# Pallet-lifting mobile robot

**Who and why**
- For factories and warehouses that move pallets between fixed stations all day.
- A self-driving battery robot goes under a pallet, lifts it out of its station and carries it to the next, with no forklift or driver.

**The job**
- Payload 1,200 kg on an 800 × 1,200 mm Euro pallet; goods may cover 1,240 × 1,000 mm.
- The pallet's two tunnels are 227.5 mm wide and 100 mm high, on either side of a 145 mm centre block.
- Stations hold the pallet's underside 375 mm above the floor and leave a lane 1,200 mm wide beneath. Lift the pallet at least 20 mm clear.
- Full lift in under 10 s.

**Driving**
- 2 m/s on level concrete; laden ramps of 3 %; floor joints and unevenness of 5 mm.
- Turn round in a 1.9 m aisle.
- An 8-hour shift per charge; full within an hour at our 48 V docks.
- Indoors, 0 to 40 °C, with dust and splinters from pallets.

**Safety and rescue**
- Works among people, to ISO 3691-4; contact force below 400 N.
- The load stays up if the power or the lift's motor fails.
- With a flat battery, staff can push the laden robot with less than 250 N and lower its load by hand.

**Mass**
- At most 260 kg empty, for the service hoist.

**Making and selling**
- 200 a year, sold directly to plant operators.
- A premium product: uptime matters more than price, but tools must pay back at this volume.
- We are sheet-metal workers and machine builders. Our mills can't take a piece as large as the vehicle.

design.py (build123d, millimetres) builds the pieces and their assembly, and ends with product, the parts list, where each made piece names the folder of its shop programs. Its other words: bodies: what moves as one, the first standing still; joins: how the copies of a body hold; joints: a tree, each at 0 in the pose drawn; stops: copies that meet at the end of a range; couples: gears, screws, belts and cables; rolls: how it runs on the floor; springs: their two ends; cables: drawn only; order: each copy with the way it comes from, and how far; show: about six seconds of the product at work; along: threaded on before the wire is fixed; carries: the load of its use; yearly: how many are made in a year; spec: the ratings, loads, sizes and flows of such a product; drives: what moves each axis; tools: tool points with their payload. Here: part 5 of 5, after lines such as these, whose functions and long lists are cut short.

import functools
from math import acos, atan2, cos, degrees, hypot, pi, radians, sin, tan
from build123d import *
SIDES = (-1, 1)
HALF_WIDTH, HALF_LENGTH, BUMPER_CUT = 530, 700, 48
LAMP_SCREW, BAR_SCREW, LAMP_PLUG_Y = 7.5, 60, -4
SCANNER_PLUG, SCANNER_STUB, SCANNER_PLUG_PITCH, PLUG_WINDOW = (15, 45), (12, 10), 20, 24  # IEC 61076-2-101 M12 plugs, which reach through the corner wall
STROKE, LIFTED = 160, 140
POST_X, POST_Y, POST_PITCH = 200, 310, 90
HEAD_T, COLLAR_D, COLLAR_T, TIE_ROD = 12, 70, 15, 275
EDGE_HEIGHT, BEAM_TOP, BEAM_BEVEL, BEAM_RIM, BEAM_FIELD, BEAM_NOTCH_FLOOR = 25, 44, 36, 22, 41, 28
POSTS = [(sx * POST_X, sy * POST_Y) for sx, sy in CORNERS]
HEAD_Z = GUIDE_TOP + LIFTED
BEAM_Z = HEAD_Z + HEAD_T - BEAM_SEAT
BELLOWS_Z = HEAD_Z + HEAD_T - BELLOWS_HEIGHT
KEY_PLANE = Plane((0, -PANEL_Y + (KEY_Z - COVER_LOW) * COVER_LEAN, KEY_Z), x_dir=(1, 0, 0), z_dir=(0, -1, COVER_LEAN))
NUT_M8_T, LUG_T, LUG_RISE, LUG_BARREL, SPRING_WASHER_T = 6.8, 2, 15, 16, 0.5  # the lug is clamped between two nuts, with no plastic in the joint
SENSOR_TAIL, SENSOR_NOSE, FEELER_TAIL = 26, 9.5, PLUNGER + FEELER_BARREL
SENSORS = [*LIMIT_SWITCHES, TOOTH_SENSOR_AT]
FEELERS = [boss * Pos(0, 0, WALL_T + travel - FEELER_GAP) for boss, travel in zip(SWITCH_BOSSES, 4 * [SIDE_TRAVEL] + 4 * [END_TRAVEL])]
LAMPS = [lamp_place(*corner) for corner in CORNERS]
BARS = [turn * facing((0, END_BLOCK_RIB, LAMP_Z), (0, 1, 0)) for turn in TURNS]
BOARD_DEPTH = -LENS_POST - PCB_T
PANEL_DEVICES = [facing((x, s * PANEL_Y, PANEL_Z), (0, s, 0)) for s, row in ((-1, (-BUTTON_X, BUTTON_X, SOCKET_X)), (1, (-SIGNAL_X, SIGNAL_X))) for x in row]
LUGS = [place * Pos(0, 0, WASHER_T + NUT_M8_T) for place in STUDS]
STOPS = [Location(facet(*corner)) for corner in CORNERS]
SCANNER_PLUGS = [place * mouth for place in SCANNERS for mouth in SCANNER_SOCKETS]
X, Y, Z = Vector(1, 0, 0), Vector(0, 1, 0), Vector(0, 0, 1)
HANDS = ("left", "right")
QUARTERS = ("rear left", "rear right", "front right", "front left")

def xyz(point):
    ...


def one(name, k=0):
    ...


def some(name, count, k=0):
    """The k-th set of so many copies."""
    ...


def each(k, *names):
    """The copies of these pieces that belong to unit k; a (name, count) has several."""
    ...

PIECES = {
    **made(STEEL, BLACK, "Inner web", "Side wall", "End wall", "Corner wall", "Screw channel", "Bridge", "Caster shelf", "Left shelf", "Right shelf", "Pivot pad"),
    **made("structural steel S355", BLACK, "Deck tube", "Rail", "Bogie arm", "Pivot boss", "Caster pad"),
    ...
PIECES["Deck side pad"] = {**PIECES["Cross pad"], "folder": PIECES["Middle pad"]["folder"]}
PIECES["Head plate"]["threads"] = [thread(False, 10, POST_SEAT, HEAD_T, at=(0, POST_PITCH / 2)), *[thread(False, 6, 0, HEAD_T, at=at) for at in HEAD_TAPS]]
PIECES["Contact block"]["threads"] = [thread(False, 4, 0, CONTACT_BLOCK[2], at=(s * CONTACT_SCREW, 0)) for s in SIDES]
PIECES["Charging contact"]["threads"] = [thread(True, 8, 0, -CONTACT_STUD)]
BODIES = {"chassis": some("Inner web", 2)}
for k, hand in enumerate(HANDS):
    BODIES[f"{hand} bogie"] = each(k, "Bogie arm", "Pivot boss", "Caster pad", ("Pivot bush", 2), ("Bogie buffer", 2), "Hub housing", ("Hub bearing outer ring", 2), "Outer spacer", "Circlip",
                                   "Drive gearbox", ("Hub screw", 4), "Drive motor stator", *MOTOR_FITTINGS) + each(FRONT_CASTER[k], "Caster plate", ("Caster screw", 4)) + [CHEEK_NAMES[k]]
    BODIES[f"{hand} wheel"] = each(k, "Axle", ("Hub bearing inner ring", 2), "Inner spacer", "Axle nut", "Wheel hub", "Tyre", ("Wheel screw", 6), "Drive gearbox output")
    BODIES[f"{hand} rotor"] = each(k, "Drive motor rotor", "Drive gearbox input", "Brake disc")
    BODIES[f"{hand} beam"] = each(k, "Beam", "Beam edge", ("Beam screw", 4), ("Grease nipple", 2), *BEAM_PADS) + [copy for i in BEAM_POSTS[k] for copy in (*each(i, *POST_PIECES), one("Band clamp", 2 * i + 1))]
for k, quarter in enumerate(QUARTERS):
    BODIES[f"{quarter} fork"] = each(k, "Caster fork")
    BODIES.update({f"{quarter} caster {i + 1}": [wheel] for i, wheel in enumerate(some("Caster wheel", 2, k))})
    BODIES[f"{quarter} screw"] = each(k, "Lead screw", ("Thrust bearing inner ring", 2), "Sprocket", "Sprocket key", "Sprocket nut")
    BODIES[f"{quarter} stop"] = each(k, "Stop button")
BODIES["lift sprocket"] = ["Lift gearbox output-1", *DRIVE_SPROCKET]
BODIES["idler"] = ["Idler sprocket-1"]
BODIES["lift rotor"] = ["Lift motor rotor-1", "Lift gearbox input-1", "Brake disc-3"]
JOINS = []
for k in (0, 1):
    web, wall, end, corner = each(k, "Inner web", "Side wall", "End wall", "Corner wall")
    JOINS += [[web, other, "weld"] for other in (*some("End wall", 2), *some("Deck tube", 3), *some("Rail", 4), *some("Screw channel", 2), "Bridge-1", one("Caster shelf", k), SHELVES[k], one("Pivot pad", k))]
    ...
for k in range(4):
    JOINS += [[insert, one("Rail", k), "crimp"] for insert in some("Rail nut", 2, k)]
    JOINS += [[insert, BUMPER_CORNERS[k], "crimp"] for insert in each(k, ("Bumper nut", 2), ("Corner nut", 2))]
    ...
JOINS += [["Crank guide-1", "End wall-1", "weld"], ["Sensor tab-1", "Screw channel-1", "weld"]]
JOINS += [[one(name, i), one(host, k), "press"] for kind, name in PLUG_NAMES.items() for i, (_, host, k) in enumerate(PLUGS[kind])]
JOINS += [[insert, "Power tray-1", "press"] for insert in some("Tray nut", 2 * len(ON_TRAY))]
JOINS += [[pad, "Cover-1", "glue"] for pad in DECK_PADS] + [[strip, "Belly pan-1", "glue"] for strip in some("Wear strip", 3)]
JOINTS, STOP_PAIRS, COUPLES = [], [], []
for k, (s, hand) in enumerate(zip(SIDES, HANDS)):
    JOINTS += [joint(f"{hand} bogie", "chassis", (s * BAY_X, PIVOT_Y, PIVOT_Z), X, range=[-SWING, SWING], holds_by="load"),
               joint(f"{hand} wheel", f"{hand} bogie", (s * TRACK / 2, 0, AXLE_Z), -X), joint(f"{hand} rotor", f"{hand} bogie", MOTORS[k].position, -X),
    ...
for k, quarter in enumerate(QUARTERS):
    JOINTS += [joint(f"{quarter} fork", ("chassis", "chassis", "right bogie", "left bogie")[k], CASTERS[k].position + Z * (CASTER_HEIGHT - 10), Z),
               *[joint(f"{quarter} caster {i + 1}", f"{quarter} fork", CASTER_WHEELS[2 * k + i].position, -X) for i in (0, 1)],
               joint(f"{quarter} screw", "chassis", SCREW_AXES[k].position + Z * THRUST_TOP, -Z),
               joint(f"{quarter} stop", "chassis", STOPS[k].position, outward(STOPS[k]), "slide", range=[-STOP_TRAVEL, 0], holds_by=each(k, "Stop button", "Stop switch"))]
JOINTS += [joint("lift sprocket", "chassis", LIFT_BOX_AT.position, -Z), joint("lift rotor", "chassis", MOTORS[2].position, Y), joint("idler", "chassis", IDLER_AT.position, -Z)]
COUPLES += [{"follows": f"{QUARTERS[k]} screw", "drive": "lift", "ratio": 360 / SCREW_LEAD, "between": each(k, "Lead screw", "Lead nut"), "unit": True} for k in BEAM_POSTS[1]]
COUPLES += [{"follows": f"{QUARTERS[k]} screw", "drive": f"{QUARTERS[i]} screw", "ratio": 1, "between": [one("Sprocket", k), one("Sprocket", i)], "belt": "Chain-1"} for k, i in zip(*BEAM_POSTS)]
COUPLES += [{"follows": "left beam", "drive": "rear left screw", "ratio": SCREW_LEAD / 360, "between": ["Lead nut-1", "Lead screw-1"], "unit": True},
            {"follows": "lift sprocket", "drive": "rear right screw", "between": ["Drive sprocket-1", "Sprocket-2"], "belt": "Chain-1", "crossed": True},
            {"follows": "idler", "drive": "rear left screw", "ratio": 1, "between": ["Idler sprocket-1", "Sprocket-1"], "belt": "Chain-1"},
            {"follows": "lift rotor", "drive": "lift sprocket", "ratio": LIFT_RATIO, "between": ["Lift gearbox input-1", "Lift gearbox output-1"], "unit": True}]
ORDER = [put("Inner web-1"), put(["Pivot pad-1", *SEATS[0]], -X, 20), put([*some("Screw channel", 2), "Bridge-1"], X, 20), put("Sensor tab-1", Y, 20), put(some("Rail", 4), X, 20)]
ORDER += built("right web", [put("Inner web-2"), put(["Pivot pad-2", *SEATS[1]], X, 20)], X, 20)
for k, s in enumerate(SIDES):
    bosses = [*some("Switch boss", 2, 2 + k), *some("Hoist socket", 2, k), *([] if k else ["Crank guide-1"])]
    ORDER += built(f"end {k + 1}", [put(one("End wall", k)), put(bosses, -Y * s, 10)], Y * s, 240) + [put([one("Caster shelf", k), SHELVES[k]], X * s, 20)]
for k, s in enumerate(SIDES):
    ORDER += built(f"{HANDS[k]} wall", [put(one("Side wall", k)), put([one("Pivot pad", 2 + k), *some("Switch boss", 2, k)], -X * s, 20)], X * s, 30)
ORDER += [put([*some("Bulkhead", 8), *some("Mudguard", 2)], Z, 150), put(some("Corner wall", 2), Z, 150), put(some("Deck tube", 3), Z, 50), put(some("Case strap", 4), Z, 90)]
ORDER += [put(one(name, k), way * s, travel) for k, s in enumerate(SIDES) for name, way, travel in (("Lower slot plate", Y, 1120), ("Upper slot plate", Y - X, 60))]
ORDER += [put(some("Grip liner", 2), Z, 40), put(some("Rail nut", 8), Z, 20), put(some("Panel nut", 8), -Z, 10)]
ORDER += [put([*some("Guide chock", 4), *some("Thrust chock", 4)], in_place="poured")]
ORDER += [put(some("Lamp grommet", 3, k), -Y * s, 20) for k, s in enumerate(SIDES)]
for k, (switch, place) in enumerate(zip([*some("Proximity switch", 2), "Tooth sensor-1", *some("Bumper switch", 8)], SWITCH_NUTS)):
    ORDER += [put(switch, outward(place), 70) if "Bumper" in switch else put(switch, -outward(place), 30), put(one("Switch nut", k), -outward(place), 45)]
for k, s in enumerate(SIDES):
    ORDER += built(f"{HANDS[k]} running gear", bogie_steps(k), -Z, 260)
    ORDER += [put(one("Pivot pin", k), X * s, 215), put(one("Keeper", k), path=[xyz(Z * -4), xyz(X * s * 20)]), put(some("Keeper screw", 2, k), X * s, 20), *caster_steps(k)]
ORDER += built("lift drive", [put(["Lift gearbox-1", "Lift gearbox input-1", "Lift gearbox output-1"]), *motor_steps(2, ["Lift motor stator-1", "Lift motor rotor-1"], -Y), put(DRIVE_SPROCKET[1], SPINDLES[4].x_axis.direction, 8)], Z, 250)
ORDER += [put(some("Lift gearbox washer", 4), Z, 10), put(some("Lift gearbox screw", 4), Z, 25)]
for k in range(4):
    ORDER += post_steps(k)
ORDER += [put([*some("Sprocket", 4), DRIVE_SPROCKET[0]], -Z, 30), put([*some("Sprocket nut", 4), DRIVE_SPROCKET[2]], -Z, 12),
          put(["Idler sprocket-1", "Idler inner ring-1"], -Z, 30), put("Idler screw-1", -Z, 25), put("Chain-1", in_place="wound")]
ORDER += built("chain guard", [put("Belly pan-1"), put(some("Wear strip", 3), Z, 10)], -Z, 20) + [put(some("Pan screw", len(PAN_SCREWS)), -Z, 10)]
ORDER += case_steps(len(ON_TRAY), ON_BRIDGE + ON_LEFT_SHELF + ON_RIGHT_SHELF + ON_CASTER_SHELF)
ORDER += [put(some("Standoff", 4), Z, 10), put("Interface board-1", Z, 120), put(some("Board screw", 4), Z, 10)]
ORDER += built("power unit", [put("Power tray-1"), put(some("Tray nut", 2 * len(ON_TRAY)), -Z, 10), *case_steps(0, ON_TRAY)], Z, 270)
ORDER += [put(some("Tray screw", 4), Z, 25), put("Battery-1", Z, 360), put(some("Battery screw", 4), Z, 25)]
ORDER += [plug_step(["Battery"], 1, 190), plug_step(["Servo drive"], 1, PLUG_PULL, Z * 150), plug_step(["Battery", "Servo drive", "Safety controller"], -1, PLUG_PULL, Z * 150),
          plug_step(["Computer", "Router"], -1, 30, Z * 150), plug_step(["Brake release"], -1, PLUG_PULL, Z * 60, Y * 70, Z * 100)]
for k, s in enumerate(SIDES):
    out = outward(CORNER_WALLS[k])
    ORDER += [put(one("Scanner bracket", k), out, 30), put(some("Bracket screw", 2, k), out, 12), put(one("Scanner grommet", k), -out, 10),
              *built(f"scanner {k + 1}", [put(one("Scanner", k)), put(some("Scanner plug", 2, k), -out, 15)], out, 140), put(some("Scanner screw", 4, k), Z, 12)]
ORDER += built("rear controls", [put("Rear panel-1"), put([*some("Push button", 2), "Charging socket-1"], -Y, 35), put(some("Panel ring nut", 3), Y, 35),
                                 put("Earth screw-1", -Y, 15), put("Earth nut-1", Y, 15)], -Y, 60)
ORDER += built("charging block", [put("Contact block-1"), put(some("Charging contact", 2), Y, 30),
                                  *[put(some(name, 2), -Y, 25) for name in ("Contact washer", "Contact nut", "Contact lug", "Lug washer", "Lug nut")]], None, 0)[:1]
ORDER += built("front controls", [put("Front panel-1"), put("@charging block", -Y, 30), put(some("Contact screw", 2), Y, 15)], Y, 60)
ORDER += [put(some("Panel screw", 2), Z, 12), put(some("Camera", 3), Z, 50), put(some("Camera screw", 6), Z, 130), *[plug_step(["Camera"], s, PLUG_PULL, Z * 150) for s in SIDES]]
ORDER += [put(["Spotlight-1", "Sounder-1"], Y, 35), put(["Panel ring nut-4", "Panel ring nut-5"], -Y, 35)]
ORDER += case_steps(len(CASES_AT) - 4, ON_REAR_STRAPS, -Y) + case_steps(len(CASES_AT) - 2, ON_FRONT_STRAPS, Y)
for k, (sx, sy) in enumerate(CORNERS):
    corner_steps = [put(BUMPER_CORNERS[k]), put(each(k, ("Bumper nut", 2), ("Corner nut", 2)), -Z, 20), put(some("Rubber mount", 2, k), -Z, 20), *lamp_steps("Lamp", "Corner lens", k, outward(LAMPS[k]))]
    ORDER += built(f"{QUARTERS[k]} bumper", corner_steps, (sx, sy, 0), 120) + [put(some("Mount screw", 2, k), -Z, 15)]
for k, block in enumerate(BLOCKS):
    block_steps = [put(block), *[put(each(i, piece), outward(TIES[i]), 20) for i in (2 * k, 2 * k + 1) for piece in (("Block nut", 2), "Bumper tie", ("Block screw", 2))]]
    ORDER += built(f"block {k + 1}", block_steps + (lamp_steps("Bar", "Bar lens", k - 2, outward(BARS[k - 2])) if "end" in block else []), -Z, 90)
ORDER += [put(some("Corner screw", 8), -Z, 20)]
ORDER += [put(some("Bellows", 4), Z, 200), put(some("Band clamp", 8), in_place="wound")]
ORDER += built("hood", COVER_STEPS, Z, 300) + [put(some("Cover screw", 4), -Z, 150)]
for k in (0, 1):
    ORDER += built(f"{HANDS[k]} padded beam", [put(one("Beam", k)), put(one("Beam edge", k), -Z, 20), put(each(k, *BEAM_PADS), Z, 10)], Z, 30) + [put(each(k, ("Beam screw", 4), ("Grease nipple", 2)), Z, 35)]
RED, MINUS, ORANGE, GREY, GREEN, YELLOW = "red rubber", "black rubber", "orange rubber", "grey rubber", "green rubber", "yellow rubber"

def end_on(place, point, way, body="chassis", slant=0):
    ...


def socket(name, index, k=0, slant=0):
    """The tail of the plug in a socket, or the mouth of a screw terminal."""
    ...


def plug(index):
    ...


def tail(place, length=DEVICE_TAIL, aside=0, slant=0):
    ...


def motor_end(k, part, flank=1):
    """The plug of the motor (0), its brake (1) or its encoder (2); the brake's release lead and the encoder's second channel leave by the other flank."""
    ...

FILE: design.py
def cable(d, finish, start, end, *legs):
    """Each leg runs along an axis, to the station given or else into line with the far end; every corner is a bend."""
    (body, first, out, slant), (far_body, last, far_out, far_slant) = start, end
    leads = [out * slant, far_out * far_slant]
    corners = [first, first + leads[0]]
    for leg in legs:
        axis, station = leg if isinstance(leg, tuple) else (leg, (last + leads[1]).dot(leg))
        corners.append(corners[-1] + axis * (station - corners[-1].dot(axis)))
    corners += [last + leads[1], last]
    corners = [first] + [b for a, b in zip(corners, corners[1:]) if (b - a).length > 0.01]
    ways = [(b - a).normalized() for a, b in zip(corners, corners[1:])]
    points = [(first, ways[0])]
    for corner, before, after in zip(corners[1:], ways, ways[1:]):
        reach = 3.4 * d * tan(radians(before.get_angle(after)) / 2)
        points += [(corner - before * reach, before), (corner + after * reach, after)]
    points.append((last, ways[-1]))
    bodies = [body] + ["chassis"] * (len(points) - 2) + [far_body]
    return {"d": d, "finish": finish, "through": [[on, xyz(at), xyz(way)] for on, (at, way) in zip(bodies, points)]}


KEY_ENDS = [tail(Location(KEY_PLANE), aside=k * 7, slant=20) for k in (-1, 0, 1)]
STOP_ENDS = [[tail(place, aside=s * 5, slant=20) for s in SIDES] for place in STOPS]
FEELER_ENDS = [[tail(place, FEELER_TAIL, s * 3) for s in SIDES] for place in FEELERS]
LAMP_ENDS = [end_on(place, (0, LAMP_PLUG_Y, BOARD_DEPTH), -Z, slant=slant) for places, slant in ((LAMPS, 20), (BARS, 0)) for place in places]
SCANNER_ENDS = [end_on(place, (0, 0, SCANNER_PLUG[1] + 2 - SCANNER_STUB[1]), Z, slant=22) for place in SCANNER_PLUGS]
LUG_ENDS = [end_on(place, (0, LUG_RISE, LUG_BARREL), Z, slant=16) for place in LUGS]

# 48 V traction rail, 65 A rated and 160 A peak: battery, 125 A fuse, breaker and two contactors in series feed the bus block on 25 mm2 cores. The precharge unit lies
#   across the second contactor, which closes only when the drives' link is charged. From the bus block each servo drive takes 2 x 4 mm2 behind a 40 A fuse, and the
#   braking resistor 2 x 6 mm2 (71 A and 4.1 kW at 58 V, for a stop). Each drive feeds its motor (4 x 2.5 mm2, 25 A, and 75 A for 3 s), its brake (24 V 0.5 A) and its encoder (5 V).
# 48 V charging: the front contacts (53 A) and the rear socket (20 A, behind the fused charge relay) each have their own port and contactor in the battery. The contacts are
#   dead until the computer closes their port over CAN. The socket needs nothing of the robot: the charger feeds the relay's coil through the pilot pin, and the relay's wake
#   lead powers the battery's management, which closes that port by itself, even when it is flat or the key is off. The relay's auxiliary contact keeps the drives off.
# On and off: one pole of the key switch wakes the battery; with the key off, all its outputs are dead. The breaker opens both rails, and is worked and locked from the front.
# 24 V rail, 8 A: battery's auxiliary output, 10 A fuse, second pole of the breaker, converter. It feeds the safety controller, the interface board and the 12 V converter,
#   and keeps the brake release's standby battery charged.
#   The safety controller feeds and reads both scanners, the key switch's second pole, the second channel of each wheel's encoder, and the two-channel loops through the four
#   stop buttons and the eight bumper switches. Its outputs hold both contactors and the precharge relay; one cable through the three drives carries their
#   24 V, safe torque off and CAN. The interface board switches the six lamps, the spotlight and the sounder, and reads the two push buttons, the two proximity switches and the tooth sensor.
#   If the tooth sensor's pulses fail while the lift's motor turns, the chain has parted, and the lift stops.
#   Its supply (JST VH 2), CAN (XH 4, with a TVS array), inputs (XH 3), lamps (PH 3) and other outputs (XH 2) each have a plug of their own.
# 24 V standby, 1.5 A for 80 minutes: in the key's emergency position the drives are off, and its third pole has the brake release feed all three brakes, each by a lead of
#   its own, past battery, fuses and drives. The robot can then be pushed or towed (210 N laden), and the lift, whose screws hold the load, wound down by hand (0.5 N m).
#   That position springs back to off, so that all three brakes close when the key is let go.
# 12 V rail, 5 A: computer and router. The computer feeds the three cameras at 5 V over USB, reads charge and temperature from the battery over CAN, and maps from both
#   scanners' Ethernet leads through the router.
# Only the traction leads up to the bus block, the precharge leads and the two from the contacts are single cores; every other cable is a sheath or sleeve that holds all cores of its device.
# The five leads from the cover's switches to the chassis lie in loose service loops, so that the cover can be raised and unplugged; those between its stop buttons are clipped to it.
# Only the leads of the two drive motors, their brakes and their encoders come near a bogie; the rest keep 8 from all that swings, swivels or lifts, and out of a bogie's way down.
# Each cable is tied to the chassis or to its neighbours every 150; ties, the boards' plugs and all lugs but the contacts' are left out
CABLES = [
    # Traction
    cable(9, RED, socket("Battery", 7, slant=11), socket("Fuse", 2, slant=35)),
    cable(9, RED, socket("Fuse", 0), socket("Breaker", 2)),
    cable(9, RED, socket("Breaker", 0), socket("Contactor", 3), (X, 192), (Y, 531), (Z, 168), (X, 255), (Y, -27), (Z, 279), (X, -144), (Y, -90), Z, Y),
    cable(9, RED, socket("Contactor", 1), socket("Contactor", 3, 1)),
    cable(9, RED, socket("Contactor", 1, 1), socket("Bus block", 5), X),
    cable(9, MINUS, socket("Battery", 1), socket("Bus block", 4), (Y, -18), (X, -189), (Y, -123), (X, -252), (Y, -471), (Z, 279), X, Z),
    cable(4, RED, socket("Contactor", 0), socket("Precharge unit", 0), (X, 9), (Z, 261), (Y, -525), Z, Y),
    cable(4, RED, socket("Contactor", 0, 1), socket("Precharge unit", 1), (X, 108), (Z, 252), (Y, -519), (X, 9), (Z, 222), Y, Z),
    cable(8, MINUS, socket("Bus block", 0, slant=18), socket("Servo drive", 4, slant=18)),
    cable(8, MINUS, socket("Bus block", 2, slant=18), socket("Servo drive", 4, 1, slant=18)),
    cable(8, MINUS, socket("Bus block", 3, slant=18), socket("Servo drive", 4, 2, slant=18)),
    cable(8, MINUS, socket("Bus block", 1), socket("Braking resistor", 0), (Y, -360), (Z, 270), (X, -96), (Z, 201), (Y, -282), (X, -156), (Y, -210), (X, -234), Z, X),
    # Charging
    cable(8, RED, LUG_ENDS[0], socket("Battery", 6, slant=16)),
    cable(8, MINUS, LUG_ENDS[1], socket("Battery", 5, slant=16)),
    cable(7, MINUS, tail(PANEL_DEVICES[2]), socket("Charge relay", 0), Y, (X, -132), Z),
    cable(7, MINUS, socket("Charge relay", 1), socket("Battery", 3), (X, -153), (Z, 201), (Y, -282), (Z, 249), (Y, -186), Z, (Y, -48), X),
    cable(3, GREY, socket("Charge relay", 2), socket("Battery", 4), (X, -3), (Y, -537), Z, (X, 153), (Y, -60), (X, 129), (Z, 222), X, (Y, -39), Z),
    # Motors, brakes and encoders
    cable(8, ORANGE, motor_end(0, 0), socket("Servo drive", 0), (Y, -63), (X, -180), Z, X),
    cable(4, GREY, motor_end(0, 1), socket("Servo drive", 1), (Y, -57), Z, X),
    cable(5, GREEN, motor_end(0, 2), socket("Servo drive", 2), (Y, -63), Z, X),
    cable(8, ORANGE, motor_end(1, 0), socket("Servo drive", 0, 2), (Y, -69), (X, 24), (Y, -13), Z, X),
    cable(4, GREY, motor_end(1, 1), socket("Servo drive", 1, 2), (Y, -54), (X, 90), (Z, 186), (X, 132), Z, X),
    cable(5, GREEN, motor_end(1, 2), socket("Servo drive", 2, 2), (Y, -60), X, Z),
    cable(8, ORANGE, motor_end(2, 0), socket("Servo drive", 0, 1), (Z, 96), (X, 105), (Z, 159), (Y, -60), X, Z),
    cable(4, GREY, motor_end(2, 1), socket("Servo drive", 1, 1), (Z, 117), (Y, -291), (Z, 183), (Y, -66), Z, X),
    cable(5, GREEN, motor_end(2, 2), socket("Servo drive", 2, 1), (Z, 105), (Y, -279), (X, 102), (Z, 168), (Y, -66), X, Z),
    cable(4, YELLOW, motor_end(0, 2, -1), socket("Safety controller", 9), (Y, 42), (X, 12), (Y, -51), (Z, 189), (Y, -129), (X, 252), (Z, 159), (Y, -375), Z, X),
    cable(4, YELLOW, motor_end(1, 2, -1), socket("Safety controller", 10), (Y, 42), (Z, 162), (X, 60), (Y, -48), (X, 222), (Z, 132), (X, 252), (Y, -420), Z, X),
    cable(4, GREY, motor_end(0, 1, -1), socket("Brake release", 2), (Y, 48), (X, 57), (Z, 207), (Y, -45), (X, 156), (Y, -516), (X, 261), Z, (Y, -585), X),
    cable(4, GREY, motor_end(1, 1, -1), socket("Brake release", 3), (Y, 42), (Z, 201), (Y, -48), (X, 159), (Y, -516), (X, 252), Z, (Y, -594), X),
    cable(4, GREY, motor_end(2, 1, -1), socket("Brake release", 1), (Z, 189), (Y, -468), (X, 231), Z, (Y, -516), (X, 270), (Y, -576), X),
    # 24 V and 12 V
    cable(5, RED, socket("Battery", 8), socket("Fuse", 3), Y, (X, -129), Z),
    cable(5, RED, socket("Fuse", 1), socket("Breaker", 3)),
    cable(5, RED, socket("Breaker", 1), socket("Converter 24 V", 1), (X, 186), (Z, 216), (Y, 540), (Z, 177), (X, 264), (Y, -81), (X, 225), (Y, -192), Z, X),
    cable(5, RED, socket("Converter 24 V", 0), socket("Converter 12 V", 2), (Y, -213), (X, 51), (Z, 189), (Y, -171), (X, -264), (Y, -216), (Z, 225), (X, -309), Z, X),
    cable(4, RED, socket("Converter 24 V", 2), socket("Brake release", 4), (Y, -186), (X, 219), Z, (Y, -153), (Z, 189), (X, 441), Z, (Y, -570), X),
    cable(5, RED, socket("Converter 24 V", 3), socket("Safety controller", 8), (Y, -180), (X, 237), Z, (Y, -132), X, (Y, -216), (Z, 231), (Y, -375), Z),
    cable(5, RED, socket("Converter 24 V", 4), plug(0), (Y, -174), (X, 231), (Z, 207), (Y, -129), X, Y),
    cable(4, RED, socket("Converter 12 V", 0), socket("Router", 3), (Y, -210), (Z, 201), X, (Y, -246), Z),
    cable(4, RED, socket("Converter 12 V", 1), socket("Computer", 4), (Y, -210), (X, -321), (Y, -240), (X, -252), (Y, -456), X),
    # Data
    cable(4, GREEN, socket("Router", 0), socket("Computer", 0), (Y, -246), (Z, 201), (X, -456), (Y, -456), X, Z),
    cable(4, GREEN, socket("Battery", 0), socket("Computer", 6), (Y, -9), (X, -198), (Y, -78), (X, -252), (Z, 144), (Y, -426), X, (Y, -456), Z),
    cable(5, YELLOW, socket("Safety controller", 11), socket("Servo drive", 5, 2), (Y, -420), (Z, 252), (X, 267), (Y, -456), (X, 231), (Y, -414), X, (Y, -378), Z),
    cable(5, YELLOW, socket("Servo drive", 3, 2), socket("Servo drive", 5, 1), (Y, -348), X),
    cable(5, YELLOW, socket("Servo drive", 3, 1), socket("Servo drive", 5), (Y, -345), X),
    cable(5, GREEN, socket("Servo drive", 3), socket("Computer", 8), (Y, -378), (Z, 252), (Y, -414), (X, -234), (Y, -459), X, Z),
    cable(4, GREEN, socket("Computer", 3), socket("Safety controller", 5), (Y, -462), (X, -252), (Y, -522), (Z, 267), (X, 258), (Z, 207), (Y, -426), X, Z),
    cable(4, GREEN, socket("Computer", 7), plug(1), (Y, -459), (X, -252), (Y, -516), (Z, 267), (X, 153), (Z, 222), (Y, -165), X, (Z, 192), Y),
    cable(4, GREY, socket("Camera", 0), socket("Computer", 2), (Y, -570), (X, -60), (Y, -606), (X, -255), (Y, -576), (Z, 144), (Y, -456), X, Z),
    cable(4, GREY, socket("Camera", 0, 1), socket("Computer", 5), (Y, 567), (Z, 237), (Y, 525), (Z, 267), (X, -456), Z, (Y, -465), X),
    cable(4, GREY, socket("Camera", 0, 2), socket("Computer", 1), (Y, 519), (Z, 270), (X, -462), (Y, -261), (X, -432), Z, (Y, -456), X),
    # Scanners
    cable(5, YELLOW, SCANNER_ENDS[0], socket("Safety controller", 4), (Y, -462), (X, -258), (Y, -522), (Z, 273), (X, 264), (Z, 213), (Y, -432), X, Z),
    cable(5, GREEN, SCANNER_ENDS[1], socket("Router", 1), (Y, -420), (Z, 219), (X, -441), Z, (Y, -249), X),
    cable(5, YELLOW, SCANNER_ENDS[3], socket("Safety controller", 15), (Z, 252), (X, 456), (Y, 402), Z, (Y, -375), X),
    cable(5, GREEN, SCANNER_ENDS[2], socket("Router", 2), (Z, 240), (Y, 489), (Z, 276), (Y, 525), (X, -459), (Y, -255), (X, -423), Z, X),
    # Coils
    cable(3, YELLOW, socket("Contactor", 2), socket("Safety controller", 0), (X, -120), (Z, 261), (Y, -525), (X, 249), (Y, -504), (Z, 204), (Y, -369), Z, X),
    cable(3, YELLOW, socket("Contactor", 2, 1), socket("Safety controller", 1), (X, 15), (Z, 255), (Y, -525), (X, 252), (Z, 201), (Y, -378), X, Z),
    cable(3, YELLOW, socket("Precharge unit", 2), socket("Safety controller", 2), (X, 141), (Y, -519), (Z, 213), (X, 255), (Y, -420), X, Z),
    cable(3, YELLOW, socket("Charge relay", 3), socket("Safety controller", 3), (X, 3), (Z, 222), (Y, -531), (Z, 195), (X, 255), (Y, -432), X, Z),
    # Key and stop buttons
    cable(4, YELLOW, KEY_ENDS[2], socket("Safety controller", 12), (Z, 216), (Y, -636), (X, 249), (Z, 246), (X, 150), (Y, -576), (X, 237), (Z, 165), (X, 273), (Y, -426), Z, X),
    cable(4, GREY, KEY_ENDS[1], socket("Brake release", 0), (Z, 207), (Y, -636), (X, 258), (Z, 255), (X, 135), (Y, -576), X, Z),
    cable(4, GREY, KEY_ENDS[0], socket("Battery", 2), (Z, 216), (Y, -636), (X, -249), (Z, 246), (X, -144), (Y, -603), (Z, 207), (Y, -360), (X, -48), (Y, -18), (Z, 171), X, Z),
    cable(4, YELLOW, STOP_ENDS[1][0], socket("Safety controller", 13), (Z, 174), (X, 225), (Z, 204), X, (Z, 243), (Y, -417), Z),
    cable(4, YELLOW, STOP_ENDS[1][1], STOP_ENDS[0][1], (Y, -576), (Z, 282), Y, (X, -381), Z),
    cable(4, YELLOW, STOP_ENDS[0][0], STOP_ENDS[3][1], (Y, -579), (Z, 282), (X, -459), (Y, 579), X, Z),
    cable(4, YELLOW, STOP_ENDS[3][0], STOP_ENDS[2][0], (X, -381), (Z, 282), X, (Y, 576), Z),
    cable(4, YELLOW, STOP_ENDS[2][1], socket("Safety controller", 14), (X, 345), (Y, 636), (X, 120), (Z, 258), (X, 240), (Y, 576), (X, 408), (Z, 219), (X, 456), (Y, 486), (Z, 189), (Y, -402), (Z, 225), X, Z),
    # Bumper loop
    cable(3, YELLOW, FEELER_ENDS[2][1], socket("Safety controller", 6), (X, 369), (Z, 144), X, (Y, -420), Z),
    cable(3, YELLOW, FEELER_ENDS[2][0], FEELER_ENDS[5][1], (X, 372), (Z, 144), (X, 258), (Y, -543), (Z, 111), X, Z),
    cable(3, YELLOW, FEELER_ENDS[5][0], FEELER_ENDS[4][1], (Y, -543), (Z, 102), (Y, -594), X, (Y, -543), Z),
    cable(3, YELLOW, FEELER_ENDS[4][0], FEELER_ENDS[1][1], (Y, -537), (X, -249), (Z, 114), Y, (X, -384), Z),
    cable(3, YELLOW, FEELER_ENDS[1][0], FEELER_ENDS[0][1], (X, -384), (Z, 114), (X, -333), (Z, 144), (Y, -108), (Z, 204), (X, -444), (Y, 117), (Z, 120), Y, (X, -384), Z),
    cable(3, YELLOW, FEELER_ENDS[0][0], FEELER_ENDS[7][1], (X, -384), (Z, 123), (X, -441), (Y, 594), (X, -249), (Y, 537), Z, X),
    cable(3, YELLOW, FEELER_ENDS[7][0], FEELER_ENDS[6][1], (Y, 522), X),
    cable(3, YELLOW, FEELER_ENDS[6][0], FEELER_ENDS[3][1], (Y, 522), (X, 234), (Z, 177), (X, 258), (Y, 408), (Z, 204), (X, 441), (Z, 105), Y, (X, 384), Z),
    cable(3, YELLOW, FEELER_ENDS[3][0], socket("Safety controller", 7), (X, 384), (Z, 105), (X, 438), (Z, 201), (X, 459), (Y, -375), X, Z),
    # Lamps, buttons, proximity switches and tooth sensor
    cable(4, GREY, LAMP_ENDS[0], plug(4), (Z, 84), (X, -144), (Y, -582), (Z, 201), (Y, -432), (X, 147), (Z, 243), (Y, -402), (Z, 213), (Y, -153), X, Y),
    cable(4, GREY, LAMP_ENDS[1], plug(7), (Z, 84), (X, 144), (Y, -582), (Z, 171), (Y, -612), (X, 441), Y, (Z, 201), X),
    cable(4, GREY, LAMP_ENDS[2], plug(15), (Z, 84), (X, 144), (Y, 582), (X, 183), (Z, 171), (Y, 546), (X, 270), (Y, -99), (Z, 234), (X, 453), Y, X),
    cable(4, GREY, LAMP_ENDS[3], plug(12), (Z, 84), (X, -144), (Y, 525), (X, -195), (Z, 165), (X, -252), (Y, -27), (Z, 255), (X, 240), Y, X),
    cable(4, GREY, LAMP_ENDS[4], plug(5), (Y, -582), (Z, 129), (Y, -468), (X, 57), (Z, 183), (Y, -159), (X, 252), (Z, 219), Y, X),
    cable(4, GREY, LAMP_ENDS[5], plug(13), (Y, 567), (Z, 96), (Y, 597), (X, 186), (Z, 177), (Y, 546), (X, 270), (Y, -87), (X, 240), (Y, -120), (Z, 207), (X, 330), (Y, -156), X, Y),
    cable(4, GREY, tail(PANEL_DEVICES[0]), plug(2), (Y, -597), (Z, 114), (X, 237), (Y, -549), (Z, 165), (X, 267), Y, (Z, 207), X),
    cable(4, GREY, tail(PANEL_DEVICES[1]), plug(3), (Y, -507), (X, 183), (Z, 213), (X, 153), (Y, -165), (X, 252), Y, X),
    cable(4, GREY, tail(PANEL_DEVICES[3]), plug(11), (Y, 564), (Z, 243), (X, 153), (Y, 207), (X, 237), Y, (Z, 213), X),
    cable(4, GREY, tail(PANEL_DEVICES[4]), plug(14), (Y, 546), (X, 264), (Y, -108), (Z, 234), (X, 453), (Z, 204), (Y, -156), X, Y),
    cable(4, GREY, tail(SENSORS[0], SENSOR_TAIL), plug(10), (X, 294), (Z, 75), (X, 264), (Z, 171), (Y, -90), (X, 231), (Y, -159), (X, 261), (Z, 201), X, Y),
    cable(4, GREY, tail(SENSORS[1], SENSOR_TAIL), plug(9), (X, 291), (Y, 327), (X, 261), (Y, 171), (X, 231), (Z, 240), Y, (Z, 201), X),
    cable(4, GREY, tail(SENSORS[2], SENSOR_TAIL), plug(8), (Y, -165), (Z, 189), (X, 258), (Z, 159), Y, (Z, 192), X),
]

product = {
    "name": "Pallet-lifting autonomous mobile robot",
    "yearly": 200,
    "pieces": PIECES,
    "bodies": BODIES,
    "joins": JOINS,
    "joints": JOINTS,
    "stops": STOP_PAIRS,
    "couples": COUPLES,
    "springs": [{"copy": one("Bellows", k), "from": ["chassis", [x, y, BELLOWS_Z]], "to": [f"{HANDS[x > 0]} beam", [x, y, HEAD_Z + HEAD_T]]} for k, (x, y) in enumerate(POSTS)],
    "rolls": {"along": xyz(Y), "wheels": [*[[f"{hand} wheel", one("Tyre", k)] for k, hand in enumerate(HANDS)], *[[f"{quarter} caster {i + 1}", one("Caster wheel", 2 * k + i)] for k, quarter in enumerate(QUARTERS) for i in (0, 1)]]},
    "drives": [*[{"joint": f"{hand} wheel", "by": each(k, "Drive motor stator", "Drive motor rotor"), "rated": 40, "peak": 100, "speed": 1260, "brake": True} for k, hand in enumerate(HANDS)],
               {"joint": "lift", "by": ["Lift motor stator-1", "Lift motor rotor-1"], "rated": 16000, "peak": 32000, "speed": 20, "brake": True}],  # the screws pass on 39 % of the work
    "tools": [{"on": one("Beam", k), "at": [s * POST_X, 0, BEAM_Z + BEAM_TOP], "payload_kg": 600} for k, s in enumerate(SIDES)],
    "cables": CABLES,
    "order": ORDER,
    "show": [{"move": {"lift": -LIFTED}, "seconds": 1.5}, {"light": True, "seconds": 0.3}, {"move": {"roll": 700}, "seconds": 1.5}, {"move": {"lift": STROKE - LIFTED}, "seconds": 1.7}, {"move": {"roll": 0}, "seconds": 1.5}],
    "carries": [{"on": some("Beam", 2), "newtons": 11800}],
    "spec": {"size": [2 * HALF_LENGTH, 2 * HALF_WIDTH, None], "grams": 215000, "volts": 48, "run_hours": 8,
             "loads": [{"on": "Cross pad-2", "newtons": 2950, "way": xyz(-Z)},  # a quarter of the payload, under the pallet's middle block
                       {"on": "Beam-2", "newtons": 590, "way": xyz(X)}]},  # a tenth of a beam's load, sideways
}
